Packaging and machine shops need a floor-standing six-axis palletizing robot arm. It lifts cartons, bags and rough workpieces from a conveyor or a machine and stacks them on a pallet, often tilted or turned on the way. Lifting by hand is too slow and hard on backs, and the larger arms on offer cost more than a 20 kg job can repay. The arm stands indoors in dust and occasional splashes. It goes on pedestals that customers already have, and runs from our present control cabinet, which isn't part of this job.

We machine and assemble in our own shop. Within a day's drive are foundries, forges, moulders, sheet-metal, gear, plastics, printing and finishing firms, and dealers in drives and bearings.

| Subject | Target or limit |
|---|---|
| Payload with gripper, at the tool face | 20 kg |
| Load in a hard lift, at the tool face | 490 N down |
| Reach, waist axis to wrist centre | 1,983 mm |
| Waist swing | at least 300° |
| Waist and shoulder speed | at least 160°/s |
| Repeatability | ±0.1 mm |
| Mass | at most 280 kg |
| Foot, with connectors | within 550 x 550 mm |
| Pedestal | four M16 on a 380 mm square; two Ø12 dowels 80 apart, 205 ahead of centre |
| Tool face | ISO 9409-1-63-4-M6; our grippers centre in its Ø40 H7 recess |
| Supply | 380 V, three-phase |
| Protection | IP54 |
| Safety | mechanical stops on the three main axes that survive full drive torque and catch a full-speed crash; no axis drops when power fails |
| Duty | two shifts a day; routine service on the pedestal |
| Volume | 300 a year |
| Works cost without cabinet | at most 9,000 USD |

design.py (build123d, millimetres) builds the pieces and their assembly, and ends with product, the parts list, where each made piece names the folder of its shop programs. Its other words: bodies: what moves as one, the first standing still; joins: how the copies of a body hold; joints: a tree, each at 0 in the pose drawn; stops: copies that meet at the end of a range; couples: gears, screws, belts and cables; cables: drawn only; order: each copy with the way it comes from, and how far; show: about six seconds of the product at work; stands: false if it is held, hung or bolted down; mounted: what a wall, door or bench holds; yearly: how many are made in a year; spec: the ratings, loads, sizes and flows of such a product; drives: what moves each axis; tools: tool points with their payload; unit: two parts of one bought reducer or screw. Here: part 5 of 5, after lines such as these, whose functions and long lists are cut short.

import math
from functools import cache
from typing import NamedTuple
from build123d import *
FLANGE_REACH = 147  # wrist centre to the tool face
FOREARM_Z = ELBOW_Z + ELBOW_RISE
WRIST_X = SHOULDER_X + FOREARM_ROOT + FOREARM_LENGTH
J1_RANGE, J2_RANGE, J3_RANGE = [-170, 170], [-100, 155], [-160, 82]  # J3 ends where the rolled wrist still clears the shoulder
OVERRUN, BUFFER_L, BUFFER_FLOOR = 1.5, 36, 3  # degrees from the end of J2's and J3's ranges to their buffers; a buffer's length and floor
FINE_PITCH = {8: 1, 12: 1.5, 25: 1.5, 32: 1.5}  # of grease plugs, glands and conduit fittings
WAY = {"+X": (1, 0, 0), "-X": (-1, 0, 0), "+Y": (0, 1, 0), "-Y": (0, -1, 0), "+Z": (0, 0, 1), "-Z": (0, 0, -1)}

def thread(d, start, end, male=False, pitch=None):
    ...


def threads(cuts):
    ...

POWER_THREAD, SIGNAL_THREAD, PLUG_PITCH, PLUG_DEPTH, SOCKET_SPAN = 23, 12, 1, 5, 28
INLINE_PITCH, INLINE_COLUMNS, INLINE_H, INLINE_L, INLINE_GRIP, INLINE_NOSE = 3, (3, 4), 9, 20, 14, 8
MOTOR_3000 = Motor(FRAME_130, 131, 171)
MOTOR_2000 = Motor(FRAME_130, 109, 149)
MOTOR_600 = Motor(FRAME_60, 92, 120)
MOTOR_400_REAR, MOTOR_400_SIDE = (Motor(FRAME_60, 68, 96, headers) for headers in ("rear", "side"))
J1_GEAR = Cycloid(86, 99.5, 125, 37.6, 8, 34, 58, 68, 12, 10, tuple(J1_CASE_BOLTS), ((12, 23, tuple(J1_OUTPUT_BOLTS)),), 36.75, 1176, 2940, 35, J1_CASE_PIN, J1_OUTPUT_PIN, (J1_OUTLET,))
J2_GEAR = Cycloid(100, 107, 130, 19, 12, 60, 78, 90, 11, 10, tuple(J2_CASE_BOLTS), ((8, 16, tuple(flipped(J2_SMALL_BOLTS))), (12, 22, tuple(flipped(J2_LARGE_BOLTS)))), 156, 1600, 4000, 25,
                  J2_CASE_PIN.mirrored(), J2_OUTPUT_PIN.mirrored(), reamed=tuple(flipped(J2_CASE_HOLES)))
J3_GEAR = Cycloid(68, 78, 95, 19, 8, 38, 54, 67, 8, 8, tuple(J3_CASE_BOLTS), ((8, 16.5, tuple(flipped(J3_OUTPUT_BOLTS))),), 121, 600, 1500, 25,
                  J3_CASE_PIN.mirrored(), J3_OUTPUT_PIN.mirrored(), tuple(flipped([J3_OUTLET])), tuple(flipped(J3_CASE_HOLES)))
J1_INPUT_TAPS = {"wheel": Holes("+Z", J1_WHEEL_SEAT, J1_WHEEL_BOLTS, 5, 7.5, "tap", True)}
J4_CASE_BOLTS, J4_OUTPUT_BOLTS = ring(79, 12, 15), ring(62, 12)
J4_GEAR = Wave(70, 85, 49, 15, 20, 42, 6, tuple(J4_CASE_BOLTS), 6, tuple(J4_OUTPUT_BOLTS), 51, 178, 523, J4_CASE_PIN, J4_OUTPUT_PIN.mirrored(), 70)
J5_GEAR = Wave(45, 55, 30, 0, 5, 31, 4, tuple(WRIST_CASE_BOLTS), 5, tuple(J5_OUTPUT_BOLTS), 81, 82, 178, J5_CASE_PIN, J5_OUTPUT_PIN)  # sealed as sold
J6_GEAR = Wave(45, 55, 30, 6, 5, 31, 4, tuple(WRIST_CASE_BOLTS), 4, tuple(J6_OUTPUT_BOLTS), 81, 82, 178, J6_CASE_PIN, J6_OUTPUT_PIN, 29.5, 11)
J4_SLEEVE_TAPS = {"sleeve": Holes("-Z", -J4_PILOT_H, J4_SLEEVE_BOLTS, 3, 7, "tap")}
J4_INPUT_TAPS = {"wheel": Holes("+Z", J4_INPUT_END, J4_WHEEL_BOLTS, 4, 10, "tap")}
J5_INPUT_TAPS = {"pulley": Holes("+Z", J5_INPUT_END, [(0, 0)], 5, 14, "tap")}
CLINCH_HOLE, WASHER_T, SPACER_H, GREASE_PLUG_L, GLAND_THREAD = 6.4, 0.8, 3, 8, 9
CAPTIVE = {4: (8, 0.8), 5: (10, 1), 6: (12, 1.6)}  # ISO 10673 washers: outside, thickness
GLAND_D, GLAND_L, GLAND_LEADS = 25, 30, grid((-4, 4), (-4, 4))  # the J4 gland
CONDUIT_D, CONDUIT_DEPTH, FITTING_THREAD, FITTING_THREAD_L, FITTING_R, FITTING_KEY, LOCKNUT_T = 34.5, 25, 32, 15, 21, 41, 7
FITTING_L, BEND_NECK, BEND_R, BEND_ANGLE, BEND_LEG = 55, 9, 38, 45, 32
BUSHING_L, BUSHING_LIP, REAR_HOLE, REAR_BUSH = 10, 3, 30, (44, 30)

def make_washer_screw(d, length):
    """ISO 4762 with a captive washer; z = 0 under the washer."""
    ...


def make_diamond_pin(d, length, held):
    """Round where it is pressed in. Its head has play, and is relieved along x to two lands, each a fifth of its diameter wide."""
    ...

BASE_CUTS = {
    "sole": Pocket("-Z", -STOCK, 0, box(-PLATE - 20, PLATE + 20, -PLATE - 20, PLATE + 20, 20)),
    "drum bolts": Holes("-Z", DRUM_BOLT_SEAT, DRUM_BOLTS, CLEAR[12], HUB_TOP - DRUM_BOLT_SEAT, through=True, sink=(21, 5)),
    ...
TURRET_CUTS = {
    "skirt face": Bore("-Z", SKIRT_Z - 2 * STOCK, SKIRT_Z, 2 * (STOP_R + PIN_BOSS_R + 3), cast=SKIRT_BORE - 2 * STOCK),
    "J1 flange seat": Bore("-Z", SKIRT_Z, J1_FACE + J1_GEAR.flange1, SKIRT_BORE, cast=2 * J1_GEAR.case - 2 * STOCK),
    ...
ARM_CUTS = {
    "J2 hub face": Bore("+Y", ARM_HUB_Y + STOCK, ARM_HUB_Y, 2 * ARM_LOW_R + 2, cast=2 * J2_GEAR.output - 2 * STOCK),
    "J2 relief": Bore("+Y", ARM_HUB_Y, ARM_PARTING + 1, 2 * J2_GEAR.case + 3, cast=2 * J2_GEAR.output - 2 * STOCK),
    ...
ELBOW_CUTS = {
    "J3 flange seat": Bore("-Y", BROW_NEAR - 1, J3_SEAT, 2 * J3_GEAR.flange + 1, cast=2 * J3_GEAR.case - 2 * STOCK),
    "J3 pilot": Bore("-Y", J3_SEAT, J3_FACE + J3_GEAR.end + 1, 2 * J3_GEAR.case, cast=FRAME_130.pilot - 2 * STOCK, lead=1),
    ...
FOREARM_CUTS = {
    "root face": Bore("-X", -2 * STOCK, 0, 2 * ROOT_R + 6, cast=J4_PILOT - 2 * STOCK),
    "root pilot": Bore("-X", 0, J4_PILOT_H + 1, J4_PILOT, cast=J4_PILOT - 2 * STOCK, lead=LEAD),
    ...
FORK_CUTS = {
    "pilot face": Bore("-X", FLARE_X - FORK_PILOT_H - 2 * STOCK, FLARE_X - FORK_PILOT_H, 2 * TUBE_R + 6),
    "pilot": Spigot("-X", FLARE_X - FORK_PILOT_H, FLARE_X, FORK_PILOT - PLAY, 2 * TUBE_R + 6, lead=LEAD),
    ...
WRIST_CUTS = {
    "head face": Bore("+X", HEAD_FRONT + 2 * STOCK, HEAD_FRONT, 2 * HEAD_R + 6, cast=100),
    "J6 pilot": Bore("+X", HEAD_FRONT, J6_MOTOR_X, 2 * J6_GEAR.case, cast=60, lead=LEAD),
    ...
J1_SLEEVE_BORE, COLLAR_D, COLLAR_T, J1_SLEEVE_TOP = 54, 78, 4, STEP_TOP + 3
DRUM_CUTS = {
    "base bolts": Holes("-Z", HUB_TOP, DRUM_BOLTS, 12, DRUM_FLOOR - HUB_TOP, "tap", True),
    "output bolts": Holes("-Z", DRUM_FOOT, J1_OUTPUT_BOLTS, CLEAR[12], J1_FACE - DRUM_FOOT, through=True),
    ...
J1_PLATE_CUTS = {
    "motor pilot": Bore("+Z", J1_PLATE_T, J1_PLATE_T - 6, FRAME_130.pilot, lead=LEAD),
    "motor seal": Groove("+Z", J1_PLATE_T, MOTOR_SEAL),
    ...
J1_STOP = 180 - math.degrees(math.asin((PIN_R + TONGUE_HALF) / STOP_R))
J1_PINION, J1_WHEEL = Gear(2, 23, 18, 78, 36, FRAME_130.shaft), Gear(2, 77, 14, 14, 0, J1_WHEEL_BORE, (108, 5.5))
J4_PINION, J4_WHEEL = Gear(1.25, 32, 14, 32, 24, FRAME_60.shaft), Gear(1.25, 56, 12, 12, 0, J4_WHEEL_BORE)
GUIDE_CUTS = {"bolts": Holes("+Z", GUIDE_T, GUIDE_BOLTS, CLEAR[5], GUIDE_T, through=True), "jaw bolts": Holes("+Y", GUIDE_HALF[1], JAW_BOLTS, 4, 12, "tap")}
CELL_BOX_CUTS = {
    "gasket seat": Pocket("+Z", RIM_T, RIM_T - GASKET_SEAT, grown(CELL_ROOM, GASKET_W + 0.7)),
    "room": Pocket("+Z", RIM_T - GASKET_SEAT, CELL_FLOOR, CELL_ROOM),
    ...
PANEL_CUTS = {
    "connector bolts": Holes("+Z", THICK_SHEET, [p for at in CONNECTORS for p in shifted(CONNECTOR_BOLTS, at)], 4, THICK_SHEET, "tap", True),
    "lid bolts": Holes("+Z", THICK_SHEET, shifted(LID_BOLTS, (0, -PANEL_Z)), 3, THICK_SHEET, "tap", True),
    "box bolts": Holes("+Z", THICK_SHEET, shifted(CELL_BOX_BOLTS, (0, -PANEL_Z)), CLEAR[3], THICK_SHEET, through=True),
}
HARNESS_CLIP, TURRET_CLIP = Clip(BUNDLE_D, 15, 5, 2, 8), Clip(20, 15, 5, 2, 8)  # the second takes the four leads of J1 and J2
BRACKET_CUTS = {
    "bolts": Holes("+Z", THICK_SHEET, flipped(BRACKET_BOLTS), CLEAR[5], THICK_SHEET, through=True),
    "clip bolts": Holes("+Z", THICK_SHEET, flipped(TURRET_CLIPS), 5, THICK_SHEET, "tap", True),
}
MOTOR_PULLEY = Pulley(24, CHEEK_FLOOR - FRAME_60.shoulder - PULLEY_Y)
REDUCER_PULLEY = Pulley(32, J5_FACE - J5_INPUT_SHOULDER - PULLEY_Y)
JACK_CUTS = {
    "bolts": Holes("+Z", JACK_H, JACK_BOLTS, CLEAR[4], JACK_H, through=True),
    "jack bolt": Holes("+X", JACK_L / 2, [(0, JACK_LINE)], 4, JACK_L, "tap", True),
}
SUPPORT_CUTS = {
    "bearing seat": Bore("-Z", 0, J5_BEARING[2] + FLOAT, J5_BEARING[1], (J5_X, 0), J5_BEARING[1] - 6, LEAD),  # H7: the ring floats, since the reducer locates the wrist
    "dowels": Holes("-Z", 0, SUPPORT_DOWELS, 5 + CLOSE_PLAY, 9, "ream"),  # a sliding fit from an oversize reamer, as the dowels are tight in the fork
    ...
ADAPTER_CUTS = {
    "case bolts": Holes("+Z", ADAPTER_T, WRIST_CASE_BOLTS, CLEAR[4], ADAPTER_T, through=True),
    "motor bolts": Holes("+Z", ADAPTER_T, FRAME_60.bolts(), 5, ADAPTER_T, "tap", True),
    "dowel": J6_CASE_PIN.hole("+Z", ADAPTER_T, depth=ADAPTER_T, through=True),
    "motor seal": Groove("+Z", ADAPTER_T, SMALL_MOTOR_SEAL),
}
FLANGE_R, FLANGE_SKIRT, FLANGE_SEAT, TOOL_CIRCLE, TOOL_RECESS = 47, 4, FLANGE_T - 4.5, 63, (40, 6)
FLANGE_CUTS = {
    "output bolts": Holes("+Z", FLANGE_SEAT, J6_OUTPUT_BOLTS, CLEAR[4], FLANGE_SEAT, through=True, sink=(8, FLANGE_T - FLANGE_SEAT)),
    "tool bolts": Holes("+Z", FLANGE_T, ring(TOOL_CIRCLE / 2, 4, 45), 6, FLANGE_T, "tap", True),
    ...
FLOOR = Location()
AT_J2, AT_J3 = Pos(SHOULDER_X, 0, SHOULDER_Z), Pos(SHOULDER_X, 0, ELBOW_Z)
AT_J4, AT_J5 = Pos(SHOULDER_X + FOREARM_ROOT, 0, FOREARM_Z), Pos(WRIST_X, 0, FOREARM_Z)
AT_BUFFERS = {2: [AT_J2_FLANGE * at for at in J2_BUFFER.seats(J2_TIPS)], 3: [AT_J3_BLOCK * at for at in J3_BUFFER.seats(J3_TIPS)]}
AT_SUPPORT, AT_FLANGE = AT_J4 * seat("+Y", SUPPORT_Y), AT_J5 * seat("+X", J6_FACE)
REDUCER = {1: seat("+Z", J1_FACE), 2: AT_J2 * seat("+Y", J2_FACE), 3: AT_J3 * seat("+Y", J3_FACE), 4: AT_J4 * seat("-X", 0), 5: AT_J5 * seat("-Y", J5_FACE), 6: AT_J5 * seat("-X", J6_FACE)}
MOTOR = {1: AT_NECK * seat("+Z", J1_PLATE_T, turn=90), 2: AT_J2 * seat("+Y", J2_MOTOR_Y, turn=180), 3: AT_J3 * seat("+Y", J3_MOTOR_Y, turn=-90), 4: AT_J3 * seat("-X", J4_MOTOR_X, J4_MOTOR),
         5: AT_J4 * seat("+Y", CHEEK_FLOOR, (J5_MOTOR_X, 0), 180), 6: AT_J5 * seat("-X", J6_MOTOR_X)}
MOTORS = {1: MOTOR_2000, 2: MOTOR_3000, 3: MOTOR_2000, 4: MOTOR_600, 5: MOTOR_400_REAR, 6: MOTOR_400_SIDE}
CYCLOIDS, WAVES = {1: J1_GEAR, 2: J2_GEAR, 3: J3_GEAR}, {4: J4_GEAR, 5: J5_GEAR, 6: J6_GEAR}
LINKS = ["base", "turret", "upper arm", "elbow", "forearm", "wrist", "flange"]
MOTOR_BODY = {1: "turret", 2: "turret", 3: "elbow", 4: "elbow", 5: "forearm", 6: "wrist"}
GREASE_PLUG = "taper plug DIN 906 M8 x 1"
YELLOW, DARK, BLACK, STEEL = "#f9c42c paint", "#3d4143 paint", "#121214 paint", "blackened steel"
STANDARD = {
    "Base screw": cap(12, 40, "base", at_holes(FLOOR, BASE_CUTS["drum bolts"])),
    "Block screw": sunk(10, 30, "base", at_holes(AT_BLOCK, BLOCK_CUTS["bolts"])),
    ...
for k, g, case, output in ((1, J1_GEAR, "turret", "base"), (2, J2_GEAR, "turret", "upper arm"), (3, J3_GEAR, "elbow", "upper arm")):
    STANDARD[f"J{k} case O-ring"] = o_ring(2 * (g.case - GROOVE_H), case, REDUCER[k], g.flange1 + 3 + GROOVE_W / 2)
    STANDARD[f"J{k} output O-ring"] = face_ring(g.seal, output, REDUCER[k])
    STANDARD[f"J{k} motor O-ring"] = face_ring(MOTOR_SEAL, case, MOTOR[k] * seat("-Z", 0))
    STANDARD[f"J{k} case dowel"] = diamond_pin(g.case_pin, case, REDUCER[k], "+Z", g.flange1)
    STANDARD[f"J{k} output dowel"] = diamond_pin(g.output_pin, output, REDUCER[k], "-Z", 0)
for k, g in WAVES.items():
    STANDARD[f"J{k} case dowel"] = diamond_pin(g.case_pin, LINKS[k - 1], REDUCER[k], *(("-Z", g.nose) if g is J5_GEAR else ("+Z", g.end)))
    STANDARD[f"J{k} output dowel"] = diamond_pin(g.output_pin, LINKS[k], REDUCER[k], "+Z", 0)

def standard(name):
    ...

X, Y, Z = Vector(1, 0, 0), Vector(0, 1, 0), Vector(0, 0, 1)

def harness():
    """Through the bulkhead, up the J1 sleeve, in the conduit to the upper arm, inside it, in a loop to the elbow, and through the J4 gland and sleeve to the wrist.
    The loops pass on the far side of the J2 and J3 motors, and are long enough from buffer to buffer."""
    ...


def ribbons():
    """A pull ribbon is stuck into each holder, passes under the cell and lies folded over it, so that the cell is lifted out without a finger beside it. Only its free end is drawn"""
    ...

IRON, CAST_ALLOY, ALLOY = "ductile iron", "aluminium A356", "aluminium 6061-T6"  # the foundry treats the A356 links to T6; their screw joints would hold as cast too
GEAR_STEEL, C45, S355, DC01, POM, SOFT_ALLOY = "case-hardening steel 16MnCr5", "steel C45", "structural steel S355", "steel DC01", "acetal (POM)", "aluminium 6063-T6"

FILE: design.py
MADE = {  # body, material, finish, machined features
    "Base": ("base", IRON, DARK, BASE_CUTS),
    "Waist drum": ("base", IRON, YELLOW, DRUM_CUTS),
    "J1 sleeve": ("base", C45, STEEL, {}),
    "Connector plate": ("base", DC01, "zinc steel", PANEL_CUTS),
    "Stop block": ("base", S355, DARK, {}),
    "Battery box": ("base", ALLOY, "aluminium", CELL_BOX_CUTS),
    "Battery lid": ("base", DC01, "zinc steel", {}),
    "Lid gasket": ("base", "rubber NBR", "black rubber", {}),
    "Battery board": ("base", "FR4", "green plastic", {}),
    "Turret": ("turret", IRON, YELLOW, TURRET_CUTS),
    "Stop pin": ("turret", "alloy steel 42CrMo4", "zinc steel", {}),
    "J2 stop block": ("turret", S355, YELLOW, {}),
    "J2 buffer": ("turret", SOFT_ALLOY, YELLOW, {}),
    "Harness bracket": ("turret", DC01, YELLOW, BRACKET_CUTS),
    "J1 motor plate": ("turret", ALLOY, BLACK, J1_PLATE_CUTS),
    "J1 wheel": ("J1 input", GEAR_STEEL, "steel", {}),
    "J1 pinion": ("J1 rotor", GEAR_STEEL, "steel", {}),
    "J1 end washer": ("J1 rotor", S355, STEEL, {}),
    "Upper arm": ("upper arm", IRON, YELLOW, ARM_CUTS),
    "Conduit plate": ("upper arm", POM, "black plastic", {}),
    "Harness guide": ("upper arm", POM, "black plastic", GUIDE_CUTS),
    "Guide jaw": ("upper arm", POM, "black plastic", {}),
    "Elbow housing": ("elbow", CAST_ALLOY, YELLOW, ELBOW_CUTS),
    "J3 stop block": ("elbow", S355, YELLOW, {}),
    "J3 buffer": ("elbow", SOFT_ALLOY, YELLOW, {}),
    "Rear cover": ("elbow", POM, "black plastic", {}),
    "J4 pinion": ("J4 rotor", GEAR_STEEL, "steel", {}),
    "J4 end washer": ("J4 rotor", S355, STEEL, {}),
    "J4 wheel": ("J4 input", GEAR_STEEL, "steel", {}),
    "J4 sleeve": ("forearm", C45, STEEL, {}),
    "Forearm": ("forearm", CAST_ALLOY, YELLOW, FOREARM_CUTS),
    "Wrist fork": ("forearm", CAST_ALLOY, YELLOW, FORK_CUTS),
    "J5 motor plate": ("forearm", DC01, "zinc steel", {}),
    "Jack block": ("forearm", C45, STEEL, JACK_CUTS),
    "Motor pulley": ("J5 rotor", ALLOY, "aluminium", {}),
    "Reducer pulley": ("J5 input", ALLOY, "aluminium", {}),
    "Pulley disc": (None, S355, STEEL, {}),
    "Support arm": ("forearm", ALLOY, YELLOW, SUPPORT_CUTS),
    "Belt cover": ("forearm", CAST_ALLOY, DARK, {}),
    "Cable cover": ("forearm", CAST_ALLOY, DARK, {}),
    "Lead comb": ("forearm", POM, "black plastic", {}),
    "Socket comb": ("forearm", POM, "black plastic", {}),
    "Coil cup": ("forearm", "PA12", "grey plastic", {}),
    "Coil spool": ("wrist", "PA12", "grey plastic", {}),
    "Wrist body": ("wrist", CAST_ALLOY, YELLOW, WRIST_CUTS),
    "J6 motor plate": ("wrist", ALLOY, "aluminium", ADAPTER_CUTS),
    "Tool flange": ("flange", C45, STEEL, FLANGE_CUTS),
}
PAIRS = ["Sleeve bushing", "J2 buffer", "J3 buffer", "Turret clip", "Fitting nut", "Lead comb", "J6 power plug", "J6 encoder plug", "Pulley disc", "Earth lug", "Board spacer",
         *(f"J{k} {part}" for k in CYCLOIDS for part in ("main bearing", "cycloid disc"))]
COUNT = {**dict.fromkeys(PAIRS, 2), **{name: len(s.places) for name, s in STANDARD.items()}}
pieces = {name: {"folder": name.lower().replace(" ", "_"), "material": material, "finish": finish, **({"threads": threads(cuts)} if threads(cuts) else {})} for name, (_, material, finish, cuts) in MADE.items()}
pieces.update({name: {"bought": s.bought, "finish": s.finish} for name, s in STANDARD.items()})
body_of = {**{name: made[0] for name, made in MADE.items()}, **{name: s.body for name, s in STANDARD.items()}}


def buy(name, body, bought, grams, finish="steel", material="steel", tapped=()):
    pieces[name], body_of[name] = {"bought": bought, "finish": finish, "material": material, "grams": grams, **({"threads": list(tapped)} if tapped else {})}, body


def copies(*names):
    return [f"{name}-{k + 1}" for name in names for k in range(COUNT.get(name, 1))]


for name, s in STANDARD.items():
    if s.bought == GREASE_PLUG:
        buy(name, s.body, s.bought, 2.5, s.finish, tapped=[thread(8, (0, 0, 0), (0, 0, -GREASE_PLUG_L), True, FINE_PITCH[8])])
    if s.shape[0] is make_washer_screw:
        _, d, length = s.shape
        buy(name, s.body, s.bought, round(0.006 * d * d * (length + 3 * d), 1), s.finish, tapped=[thread(d, (0, 0, 0), (0, 0, CAPTIVE[d][1] - length), True)])
    if "ISO 8734" in s.bought:
        _, d, length = s.shape
        buy(name, s.body, s.bought, round(0.006 * d * d * length))
    if s.shape[0] is make_diamond_pin:
        buy(name, s.body, s.bought, round(0.00785 * standard(name).volume, 1))
buy("Earth lug", None, "ring terminal DIN 46234, M5, 2.5 mm2", 2, "tin", "copper")
buy("Board spacer", "base", f"nylon spacer 3.2 x 6 x {SPACER_H}", 0.1, "white plastic", "PA6")
buy("Power connector", "base", "heavy-duty connector 10B, bulkhead housing, 400 V, 3 poles of 40 A, 20 of 16 A, 4 of 10 A and earth", 210, "grey paint", "aluminium")
buy("Signal connector", "base", "heavy-duty connector 10B, bulkhead housing, 42 poles, 250 V 10 A", 190, "grey paint", "aluminium")
buy("Cable entry frame", "base", "split cable entry frame 148 x 38, IP54, with gasket and strain-relieving inserts for 13 leads", 90, "black plastic", "PA6-GF30")
buy("J4 gland", "elbow", "cable gland M25 x 1.5, IP68, with a slit insert for 4 leads", 20, "black plastic", "PA6", [thread(GLAND_D, (0, 0, 0), (0, 0, -GLAND_THREAD), True, FINE_PITCH[GLAND_D])])
buy("Sleeve bushing", "base", f"nylon cable bushing for a {J1_SLEEVE_BORE} mm hole", 8, "black plastic", "PA6")
buy("Rear bush", "elbow", f"slit rubber bend-relief bush for a {REAR_HOLE} mm hole", 40, "black rubber", "rubber NBR")
for name, body, kind, grams in (("Turret fitting", "turret", "straight, swivelling, with strain-relief insert for 9 leads", 60), ("Arm fitting", "upper arm", f"{BEND_ANGLE} degree bend", 50)):
    buy(name, body, f"conduit fitting NW29, M32 x 1.5, {kind}", grams, "black plastic", "PA6", [thread(FITTING_THREAD, (0, 0, 0), (0, 0, -FITTING_THREAD_L), True, FINE_PITCH[FITTING_THREAD])])
buy("Fitting nut", None, "polyamide locknut M32 x 1.5", 6, "black plastic", "PA6-GF30", [thread(FITTING_THREAD, (0, 0, 0), (0, 0, LOCKNUT_T), pitch=FINE_PITCH[FITTING_THREAD])])
for name, body, c, grams in (("Turret clip", "turret", TURRET_CLIP, 13), ("Elbow clip", "elbow", HARNESS_CLIP, 14)):
    buy(name, body, f"cushioned P-clip DIN 3016-1, {c.d:g} x {c.width}", grams, "zinc steel")
buy("Belt", "forearm", "toothed belt HTD 440-5M-10", 16, "black rubber", "rubber CR")
buy("J1 shaft seal", "turret", "radial shaft seal DIN 3760 A 62 x 85 x 7", 25, "black rubber", "rubber NBR")
buy("J4 shaft seal", "elbow", "radial shaft seal DIN 3760 A 30 x 42 x 7", 8, "black rubber", "rubber NBR")
for part, body, grams in (("outer", "turret", 100), ("inner", "J1 input", 50)):
    buy(f"J1 bearing {part} ring", body, "ball bearing 6815, 75 x 95 x 10", grams)
for part, body, grams in (("outer", "elbow", 22), ("inner", "J4 input", 11)):
    buy(f"J4 bearing {part} ring", body, "ball bearing 6808, 40 x 52 x 7", grams)
for part, body, grams in (("outer", "forearm", 55), ("inner", "wrist", 28)):
    buy(f"J5 bearing {part} ring", body, "ball bearing 6811-2RS, 55 x 72 x 9", grams)

MOTOR_DATA = {  # watts, rated N m (three times that at the peak), most rpm; grams of stator, rotor, brake, encoder
    MOTOR_3000: (3000, 9.55, 5000, 6600, 2800, 1800, 300),
    MOTOR_2000: (2000, 6.37, 5000, 5200, 2200, 1800, 300),
    MOTOR_600: (600, 1.91, 6000, 1150, 450, 400, 100),
    **dict.fromkeys((MOTOR_400_REAR, MOTOR_400_SIDE), (400, 1.27, 6000, 850, 350, 400, 100)),
}
for k, motor in MOTORS.items():
    watts, torque, rpm, *grams = MOTOR_DATA[motor]
    name = f"AC servo motor {watts} W, {torque} N m, {rpm} rpm at most, {motor.frame.side} frame, 380 V, {f'{motor.headers} headers' if motor.headers else 'IP65'}, with shaft seal, thermal protector, 24 V brake and absolute encoder (J{k})"
    body = MOTOR_BODY[k]
    buy(f"J{k} stator", body, name, grams[0], BLACK)
    buy(f"J{k} rotor", f"J{k} rotor", name, grams[1], tapped=motor.shaft_thread())
    buy(f"J{k} brake", body, name, grams[2], BLACK, tapped=motor.socket_thread(0))
    buy(f"J{k} encoder", body, name, grams[3], BLACK, "aluminium", motor.socket_thread(1))
    for n, job in enumerate(("power", "encoder")):
        d = motor.sockets()[n][0]
        poles = "8 poles, 30 V 2 A" if n else "6 poles, 630 V 5 A" if motor.headers else "6 poles, 630 V 30 A" if d == POWER_THREAD else "6 poles, 630 V 8 A"
        if motor.headers:
            buy(f"J{k} {job} plug", body if k == 5 else None, f"keyed, latching plug, 2 x {INLINE_COLUMNS[n]} at 3 mm pitch, {poles}", 2, "white plastic", "PA6 V0")
            if k == 6:
                buy(f"J6 {job} socket", "forearm", f"keyed in-line socket, 2 x {INLINE_COLUMNS[n]} at 3 mm pitch, {poles}", 2, "white plastic", "PA6 V0")
        else:
            buy(f"J{k} {job} plug", body, f"keyed circular plug M{d}, {poles}", 120 if d == POWER_THREAD else 25, "black plastic", "zinc", [thread(d, (0, 0, 0), (0, 0, -PLUG_DEPTH), True, PLUG_PITCH)])

# The J1 reducer is the heavier of the two sizes with this outline: its bearings bear a tilting moment of 3,920 N m in work and 7,840 in an emergency stop. The worst swing and lift asks 3,250:
# weight and payload 1,290, J1's full speed 760, and 1,200 from the 1,000 N m of acceleration to which the controller's load model holds J2. With J2's peak, met only in such a stop, it is 5,300.
for k, kind, case, output, finish, grams in ((1, "hollow", "turret", "base", "steel", (7600, 6900, 600, 1300, 1100)), (2, "solid", "turret", "upper arm", YELLOW, (5300, 10800, 700, 1900, 380)),
                                             (3, "solid", "elbow", "upper arm", YELLOW, (3000, 3700, 260, 600, 330))):
    name = f"two-stage cycloidal reducer, {kind}, {CYCLOIDS[k].rated} N m, {CYCLOIDS[k].ratio}:1, with output seal and reamed holes in its flange"
    buy(f"J{k} reducer case", case, name, grams[0], finish)
    buy(f"J{k} reducer carrier", output, name, grams[1], tapped=threads(CYCLOIDS[k].cuts()))
    buy(f"J{k} main bearing", output, name, grams[2])
    buy(f"J{k} cycloid disc", output, name, grams[3])
    buy(f"J{k} input gear", "J1 input" if k == 1 else f"J{k} rotor", name, grams[4], tapped=threads(J1_INPUT_TAPS) if k == 1 else ())

for k, size, generator, finish, grams, output_taps, input_taps in ((4, "40 hollow", "J4 input", YELLOW, (1500, 2300, 140, 1500), J4_SLEEVE_TAPS, J4_INPUT_TAPS), (5, "25 with input shaft", "J5 input", "steel", (650, 600, 80, 330), {}, J5_INPUT_TAPS),
                                                                   (6, "25", "J6 rotor", YELLOW, (650, 650, 80, 250), {}, {})):
    name = f"strain wave reducer with crossed-roller bearing, size {size}, {WAVES[k].rated} N m, {WAVES[k].ratio - 1}:1, with output seal"
    buy(f"J{k} flexspline", LINKS[k - 1], name, grams[0], finish)
    buy(f"J{k} circular spline", LINKS[k], name, grams[1], finish, tapped=threads({**WAVES[k].cuts(), **output_taps}))
    buy(f"J{k} crossed rollers", LINKS[k], name, grams[2])
    buy(f"J{k} wave generator", generator, name, grams[3], tapped=threads(input_taps))

SHAFTS = {"J1 input": ("turret", REDUCER[1]), "J4 input": ("elbow", REDUCER[4]), "J5 input": ("forearm", REDUCER[5]), **{f"J{k} rotor": (MOTOR_BODY[k], MOTOR[k]) for k in MOTORS}}
bodies = {body: copies(*(name for name in body_of if body_of[name] == body)) for body in [*LINKS, *SHAFTS]}
for body, copy in zip(("J5 rotor", "J5 input", "base", "upper arm", "turret", "upper arm", "forearm", "wrist", "forearm", "wrist"), copies("Pulley disc", "Earth lug", "Fitting nut", *(f"J6 {job} plug" for job in ("power", "encoder")))):
    bodies[body].append(copy)
AXES = {  # place, direction, range, degrees a second, which the stops limit at J1 to J3; ratio of the stage before the reducer, efficiency of the whole train
    1: (FLOOR, Z, J1_RANGE, 160, J1_WHEEL.count / J1_PINION.count, 0.75),
    2: (AT_J2, Y, J2_RANGE, 160, 1, 0.85),
    3: (AT_J3, Y, J3_RANGE, 200, 1, 0.8),
    4: (AT_J4, X, [-200, 200], 400, J4_WHEEL.count / J4_PINION.count, 0.7),
    5: (AT_J5, Y, [-130, 130], 330, REDUCER_PULLEY.count / MOTOR_PULLEY.count, 0.7),
    6: (AT_FLANGE, X, [-360, 360], 400, 1, 0.7),
}


def drive(k):
    """An axis gives what its motor gives through the train, or what its reducer bears if that is less."""
    (*_, speed, stage, efficiency), g = AXES[k], {**CYCLOIDS, **WAVES}[k]
    torque = MOTOR_DATA[MOTORS[k]][1] * stage * g.ratio * efficiency
    return {"joint": f"J{k}", "by": [f"J{k} stator-1", f"J{k} rotor-1"], "rated": int(min(torque, g.rated)), "peak": int(min(3 * torque, g.peak)), "speed": speed, "brake": True}


def put(way, travel, *names):
    """One step, of pieces, single copies or groups (@)."""
    return {"put": [c for name in names for c in ([name] if name[0] == "@" or name[-2] == "-" else copies(name))], "from": list(WAY[way]), "travel": travel}


def group(name, first, *steps):
    return {"group": name, "steps": [{"put": copies(*first)}, *steps]}


def motor_parts(k):
    return [f"J{k} {part}" for part in ("stator", "rotor", "brake", "encoder")]


def plugs(k):
    return [f"J{k} power plug", f"J{k} encoder plug"]


def dowels(k, case_way, output_way):
    return put(case_way, 25, f"J{k} case dowel"), put(output_way, 15, f"J{k} output dowel")


def buffers(k):
    return [{"put": [f"J{k} {part}-{n + 1}"], "path": [list(at.z_axis.direction * travel), [0, -60, 0]]} for n, at in enumerate(AT_BUFFERS[k]) for part, travel in (("buffer", 10), ("buffer screw", BUFFER_L + 12))]


def reducer_parts(k):
    parts = ("reducer case", "reducer carrier", "main bearing", "cycloid disc", "input gear") if k in CYCLOIDS else ("flexspline", "circular spline", "crossed rollers", "wave generator")
    return [f"J{k} {part}" for part in parts if part != "input gear" or k == 1]  # J2's and J3's input gears go in on their motors


order = [
    {"put": ["Turret-1"]},
    put("-Z", 100, "J1 shaft seal"), put("-Z", 35, "Stop pin"),
    group("J1 reducer", reducer_parts(1), put("+Z", 12, "J1 case O-ring"), put("-Z", 5, "J1 output O-ring", "J1 outlet O-ring"), *dowels(1, "+Z", "-Z"), put("+Z", 35, "J1 wheel"), put("+Z", 25, "J1 wheel screw"),
          put("+Z", 15, "J1 bearing outer ring", "J1 bearing inner ring")),
    group("drum", ["Waist drum"], put("-Z", 15, "Drum dowel"), put("+Y", 15, "J1 outlet plug"), put("-Z", 15, "Sleeve bushing-2")),
    group("J1 sleeve", ["J1 sleeve"], put("+Z", 15, "Sleeve bushing-1")),
    put("-Z", 90, "@J1 reducer"), put("-Z", 50, "J1 case screw"), put("-Z", 135, "@J1 sleeve"), put("-Z", 50, "@drum"), put("-Z", 60, "J1 output screw"),
    group("battery", ["Battery box"], put("+X", 12, "Battery gland"), put("-X", 35, "Board spacer"), put("-X", 35, "Battery board"), put("-X", 40, "Board screw"), put("-X", 5, "Lid gasket")),
    group("panel", ["Connector plate"], put("-X", 30, "Power connector", "Signal connector"), put("-X", 15, "Connector screw"), put("-X", 60, "@battery"), put("+X", 40, "Box screw")),
    group("base", ["Base"], put("+Z", 65, "Stop block"), put("+Z", 95, "Block screw"), {"put": ["Cable entry frame-1"], "path": [[-62, 0, 0], [0, 0, 30], [-50, 0, 0]]}, put("-X", 120, "Entry screw"),
          put("-X", 60, "Earth lug-1"), put("-X", 70, "Base earth screw")),
    put("-Z", 60, "@base"), put("-Z", 80, "Base screw"),
    put("-X", 60, "@panel"), put("-X", 20, "Panel screw"), put("-X", 10, "Battery lid"), put("-X", 20, "Lid screw"),
    put("+Z", 15, "J1 grease plug"),
    group("neck", ["J1 motor plate"], put("-Z", 8, "Neck O-ring")), put("+Z", 20, "@neck"), put("+Z", 40, "Neck screw"),
    group("J1 motor", motor_parts(1), put("-Z", 60, "J1 pinion"), put("-Z", 10, "J1 end washer"), put("-Z", 50, "J1 end screw"), put("+Y", 12, *plugs(1))),
    put("+Z", 10, "J1 motor O-ring"), put("+Z", 120, "@J1 motor"), put("+Z", 180, "J1 motor screw"),
    group("J2 reducer", reducer_parts(2), put("+Y", 22, "J2 case O-ring"), put("-Y", 5, "J2 output O-ring"), *dowels(2, "+Y", "-Y")),
    put("-Y", 60, "@J2 reducer"), put("-Y", 85, "J2 case screw"), put("-Y", 85, "J2 block dowel"), put("-Y", 65, "J2 stop block"), put("-Y", 85, "J2 block screw"), *buffers(2),
    put("+Y", 70, "J2 grease plug", "J2 motor O-ring"),
    put("+Y", 20, "Harness bracket"), put("+Y", 80, "Bracket screw"), put("+Z", 20, "Turret fitting"), {"put": ["Fitting nut-1"], "path": [[0, 0, -15], [0, 80, 0]]},
    group("J2 motor", motor_parts(2), put("-Y", 60, "J2 input gear"), put("-Y", 50, "J2 end screw"), put("-X", 12, *plugs(2))),
    put("+Y", 150, "@J2 motor"), put("+Y", 200, "J2 motor screw"),
    group("conduit plate", ["Conduit plate"], put("+Y", 20, "Arm fitting"), put("-Y", 15, "Fitting nut-2")),
    group("arm", ["Upper arm"], put("+Y", 20, "@conduit plate"), put("+Y", 20, "Harness guide"), put("+Y", 25, "Guide screw"), put("+Y", 20, "Guide jaw", "Earth lug-2"), put("+Y", 20, "Arm earth screw"),
          put("-Z", 25, "Jaw screw"), put("-Y", 70, "Arm grease plug")),
    put("-Y", 50, "@arm"), put("-Y", 90, "J2 small screw", "J2 large screw"),
    group("J3 reducer", reducer_parts(3), put("+Y", 22, "J3 case O-ring"), put("-Y", 5, "J3 output O-ring", "J3 outlet O-ring"), *dowels(3, "+Y", "-Y")),
    group("J3 motor", motor_parts(3), put("-Y", 60, "J3 input gear"), put("-Y", 35, "J3 end screw"), put("+Z", 12, *plugs(3))),
    group("J4 reducer", reducer_parts(4), put("-X", 60, "J4 case O-ring"), put("-X", 25, "J4 case dowel"), put("-X", 30, "J4 wheel"), put("-X", 25, "J4 wheel screw"),
          put("-X", 12, "J4 bearing outer ring", "J4 bearing inner ring")),
    group("J4 sleeve", ["J4 sleeve"], put("-X", 135, "J4 sleeve O-ring")),
    group("J4 motor", motor_parts(4), put("+X", 35, "J4 pinion"), put("+X", 10, "J4 end washer"), put("+X", 25, "J4 end screw"), put("+Y", 12, *plugs(4))),
    group("J3 stop", ["J3 stop block"], *buffers(3)),
    group("elbow", ["Elbow housing"], put("-Y", 60, "@J3 reducer"), put("-Y", 80, "J3 case screw"), put("-Y", 80, "J3 block dowel"), put("-Y", 65, "@J3 stop"), put("-Y", 80, "J3 block screw"),
          put("+Y", 90, "J3 grease plug", "J3 motor O-ring"), put("+Y", 140, "@J3 motor"), put("+Y", 180, "J3 motor screw"),
          put("-X", 80, "J4 gland"), put("+X", 100, "J4 shaft seal"), put("+X", 95, "@J4 reducer"), put("+X", 60, "J4 case screw"), put("+X", 140, "@J4 sleeve"), put("+X", 15, "Sleeve screw"),
          put("-X", 130, "@J4 motor"), put("-X", 160, "J4 motor screw"), put("+Z", 15, "J4 grease plug"), put("+Y", 15, "J4 outlet plug"),
          put("-X", 75, "Rear cover"), put("-X", 30, "Rear cover screw"), put("-X", 15, "Rear bush")),
    put("+Y", 50, "@elbow"), put("-Y", 90, "J3 output screw"),
    group("tube", ["Forearm"], put("-X", 15, "J4 output dowel")),
    group("fork", ["Wrist fork"], put("-X", 15, "Fork dowel"), put("-X", 10, "Fork O-ring"), put("-X", 20, "@tube"), put("-X", 420, "Fork screw")),
    put("+X", 30, "@fork"), *({"put": [screw], "path": [[30, 0, 0], [0, *at]]} for screw, at in zip(copies("J4 output screw"), J4_OUTPUT_BOLTS)),
    group("J5 reducer", reducer_parts(5), put("+Y", 25, "J5 case dowel")), put("-Y", 55, "@J5 reducer"), put("-Y", 55, "J5 case screw"),
    group("J6 reducer", reducer_parts(6), put("-X", 10, "J6 case O-ring"), put("+X", 5, "J6 output O-ring"), put("-X", 25, "J6 case dowel")),
    group("J6 plate", ["J6 motor plate"], put("-X", 5, "J6 motor O-ring")),
    group("J6 drive", motor_parts(6), put("+X", 35, "@J6 plate"), put("-X", 130, "J6 motor screw"), put("+X", 35, "@J6 reducer"), put("+X", 25, "J6 end screw")),
    group("flange", ["Tool flange"], put("-X", 15, "J6 output dowel")),
    group("wrist", ["Wrist body"], put("-Y", 15, "J5 output dowel"), put("+X", 160, "@J6 drive"), put("+X", 50, "J6 case screw"), put("+X", 15, "@flange"), put("+X", 25, "Flange screw")),
    put("+Y", 130, "@wrist"), put("+Y", 140, "J5 output screw"), put("+Y", 20, "J5 bearing outer ring", "J5 bearing inner ring"),
    group("J5 motor", ["J5 motor plate"], put("-Y", 5, "Clinch nut"), put("+Y", 40, *motor_parts(5)), put("+Y", 130, "J5 motor screw"), put("-Y", 35, "Motor pulley")),
    put("-Y", 160, "@J5 motor"), put("-Y", 30, "Slide washer"), put("-Y", 35, "Slide screw"),
    group("jack", ["Jack bolt"], put("-X", 32, "Jack nut"), put("-X", 30, "Jack block")),
    put("-Y", 30, "@jack"), put("-Y", 40, "Jack block screw"), put("-Y", 20, "Reducer pulley"), put("-Y", 15, "Belt"), put("-Y", 10, "Pulley disc"), put("-Y", 20, "Motor pulley screw", "Reducer pulley screw"),
    put("+Y", 15, "Dowel"), put("+Y", 25, "Support arm"), put("+Y", 35, "Support screw"),
    put("+Y", 20, "Turret clip", "Elbow clip"), put("+Y", 20, "Turret clip screw", "Clip screw"),
    put("+Y", 50, *plugs(5), "J6 power plug-2", "J6 encoder plug-2"), put("+Y", 15, "Coil spool"), put("+Y", 30, "Spool screw"), put("+Y", 25, "Coil cup"), put("+Y", 30, "Cup screw"),
    *(group(f"J6 {job}", [f"J6 {job} socket"], put("-X", 12, f"J6 {job} plug-1")) for job in ("power", "encoder")), put("+Y", 15, "@J6 power"), put("+Y", 15, "@J6 encoder"),
    put("+Y", 15, "Socket comb", "Lead comb-1"), put("+Y", 15, "Lead comb-2"), put("+Y", 35, "Comb screw", "Socket comb screw"),
    put("+Y", 35, "Cable cover"), put("+Y", 25, "Cable cover screw"), put("-Y", 25, "Belt cover"), put("-Y", 25, "Belt cover screw"),
]

TOOL_POINT = [WRIST_X + FLANGE_REACH, 0, FOREARM_Z]
product = {
    "name": "Six-axis palletizing robot arm, 20 kg",
    "yearly": 300,
    "pieces": pieces,
    "bodies": bodies,
    "joins": [*([pin, "Wrist fork-1", "press"] for pin in copies("Dowel", "Fork dowel")), ["Drum dowel-1", "Waist drum-1", "press"], *([nut, "J5 motor plate-1", "press"] for nut in copies("Clinch nut")),
              *([f"J{k} case dowel-1", f"{reducer_parts(k)[0]}-1", "press"] for k in AXES), *([f"J{k} output dowel-1", f"J{k} reducer carrier-1", "press"] for k in CYCLOIDS),
              ["J4 output dowel-1", "Forearm-1", "press"], ["J5 output dowel-1", "Wrist body-1", "press"], ["J6 output dowel-1", "Tool flange-1", "press"],
              ["Stop pin-1", "Turret-1", "press"], *([pin, f"J{k} reducer case-1", "press"] for k in (2, 3) for pin in copies(f"J{k} block dowel")),
              ["J1 shaft seal-1", "Turret-1", "press"], ["J4 shaft seal-1", "Elbow housing-1", "press"],
              ["Sleeve bushing-1", "J1 sleeve-1", "press"], ["Sleeve bushing-2", "Waist drum-1", "press"], ["Rear bush-1", "Rear cover-1", "press"],
              *([plug, "J5 encoder-1", "snap"] for plug in copies(*plugs(5))), ["J6 power plug-2", "J6 brake-1", "snap"], ["J6 encoder plug-2", "J6 encoder-1", "snap"],
              *([f"J6 {job} plug-1", f"J6 {job} socket-1", "snap"] for job in ("power", "encoder")),
              ["J1 bearing inner ring-1", "J1 input gear-1", "press"], ["J4 bearing inner ring-1", "J4 wave generator-1", "press"], ["J5 bearing inner ring-1", "Wrist body-1", "press"]],
    "joints": [*({"name": f"J{k}", "type": "hinge", "on": LINKS[k - 1], "moves": LINKS[k], "at": list(at.position), "axis": list(axis), "range": travel} for k, (at, axis, travel, *_) in AXES.items()),
               *({"name": shaft, "type": "hinge", "on": body, "moves": shaft, "at": list(at.position), "axis": list(at.z_axis.direction)} for shaft, (body, at) in SHAFTS.items())],
    "stops": [*({"joint": "J1", "at": s * J1_STOP, "between": ["Stop pin-1", "Stop block-1"]} for s in (-1, 1)),
              *({"joint": f"J{k}", "at": end + math.copysign(OVERRUN, end), "between": ["Upper arm-1", f"J{k} buffer-{n}"]} for k, cups in ((2, (1, 2)), (3, (2, 1))) for end, n in zip(AXES[k][2], cups))],

    "couples": [
        {"follows": "J1 input", "drive": "J1", "ratio": -J1_GEAR.ratio, "between": ["J1 input gear-1", "J1 reducer carrier-1"], "unit": True},
        {"follows": "J1 rotor", "drive": "J1 input", "ratio": -J1_WHEEL.count / J1_PINION.count, "between": ["J1 pinion-1", "J1 wheel-1"]},
        {"follows": "J2 rotor", "drive": "J2", "ratio": J2_GEAR.ratio, "between": ["J2 input gear-1", "J2 reducer carrier-1"], "unit": True},
        {"follows": "J3 rotor", "drive": "J3", "ratio": -J3_GEAR.ratio, "between": ["J3 input gear-1", "J3 reducer carrier-1"], "unit": True},
        {"follows": "J4 input", "drive": "J4", "ratio": -J4_GEAR.ratio, "between": ["J4 wave generator-1", "J4 circular spline-1"], "unit": True},
        {"follows": "J4 rotor", "drive": "J4 input", "ratio": -J4_WHEEL.count / J4_PINION.count, "between": ["J4 pinion-1", "J4 wheel-1"]},
        {"follows": "J5 input", "drive": "J5", "ratio": -J5_GEAR.ratio, "between": ["J5 wave generator-1", "J5 circular spline-1"], "unit": True},
        {"follows": "J5 rotor", "drive": "J5 input", "between": ["Motor pulley-1", "Reducer pulley-1"], "belt": "Belt-1"},
        {"follows": "J6 rotor", "drive": "J6", "ratio": -J6_GEAR.ratio, "between": ["J6 wave generator-1", "J6 circular spline-1"], "unit": True},
    ],
    "drives": [drive(k) for k in AXES],
    "tools": [{"on": "Tool flange-1", "at": TOOL_POINT, "payload_kg": 20}],
    # The cabinet holds the drives, the contactors and the two-channel stop circuit, which cuts the drives and the brake rail; the cables end at the two connectors.
    # Motor rail: the cabinet's six servo drives, 380 V three-phase, through the power connector. Rated and peak A: J1 and J3 5 and 15, J2 7 and 21, J4 1.5 and 4.5, J5 and J6 1 and 3.
    # Brake rail: the cabinet's supply, 24 V 5 A, one relay an axis, through the power connector. The large brakes take 0.9 A, the small ones 0.3 A.
    # Encoder rail: each drive, 5 V 0.2 A, through the signal connector. Backup rail: the battery board, 3.6 V behind diodes and a fuse, 0.3 mA for all six encoders.
    # Each motor has a power lead (three phases, earth and the brake pair: 10 mm with 1.5 mm2 cores, or 7 mm with 0.5 mm2) and a 6 mm lead (supply, data, backup and thermistor pairs).
    # The J5 and J6 motors take latching plugs under the cable cover. J6's last stretch is a pair of flat leads with 0.25 and 0.14 mm2 cores, plugged at both ends, so that they are renewed with the wrist in place.
    # J2's phases take the connector's 40 A poles. The battery board's lead joins the backup pairs at the signal connector.
    # Earth: the connector's earth pole bonds its plate; the base and the upper arm have a lead and a screw of their own on a bare machined face, and the other links are bonded through their motors' earth cores.
    # The harness is gripped in the entry frame, by the turret's clips (J1 and J2) or its conduit fitting (the others), in the guide, by the elbow's clip, in the J4 gland and between the lead combs.
    # All are reached on the built arm. It is laid in before they are screwed down, and has no step in the order
    "cables": harness() + ribbons(),
    "order": order,
    "show": [{"move": {"J1": -60, "J2": 35, "J3": 15, "J5": 40}, "seconds": 1.3}, {"move": {"J2": 55, "J3": 5, "J5": 30}, "seconds": 0.7}, {"move": {"J2": 15, "J3": -5, "J5": 80}, "seconds": 0.8},
             {"move": {"J1": 115, "J6": 180}, "seconds": 1.4}, {"move": {"J2": 45, "J3": -15, "J4": 20, "J5": 60}, "seconds": 0.8}, {"move": {"J2": 10, "J3": -25, "J4": 110, "J5": -45}, "seconds": 0.8},
             {"move": {f"J{k}": 0 for k in AXES}, "seconds": 1.2}],
    "stands": False,
    "mounted": ["Base-1"],
    "spec": {"grams": 250000,
             "volts": 380, "ip": 54, "mates": [["Tool flange-1", f"PCD {TOOL_CIRCLE}"]],
             "loads": [{"on": "Tool flange-1", "newtons": 490, "way": [0, 0, -1], "at": TOOL_POINT}]},  # the payload at 2.5 g
}
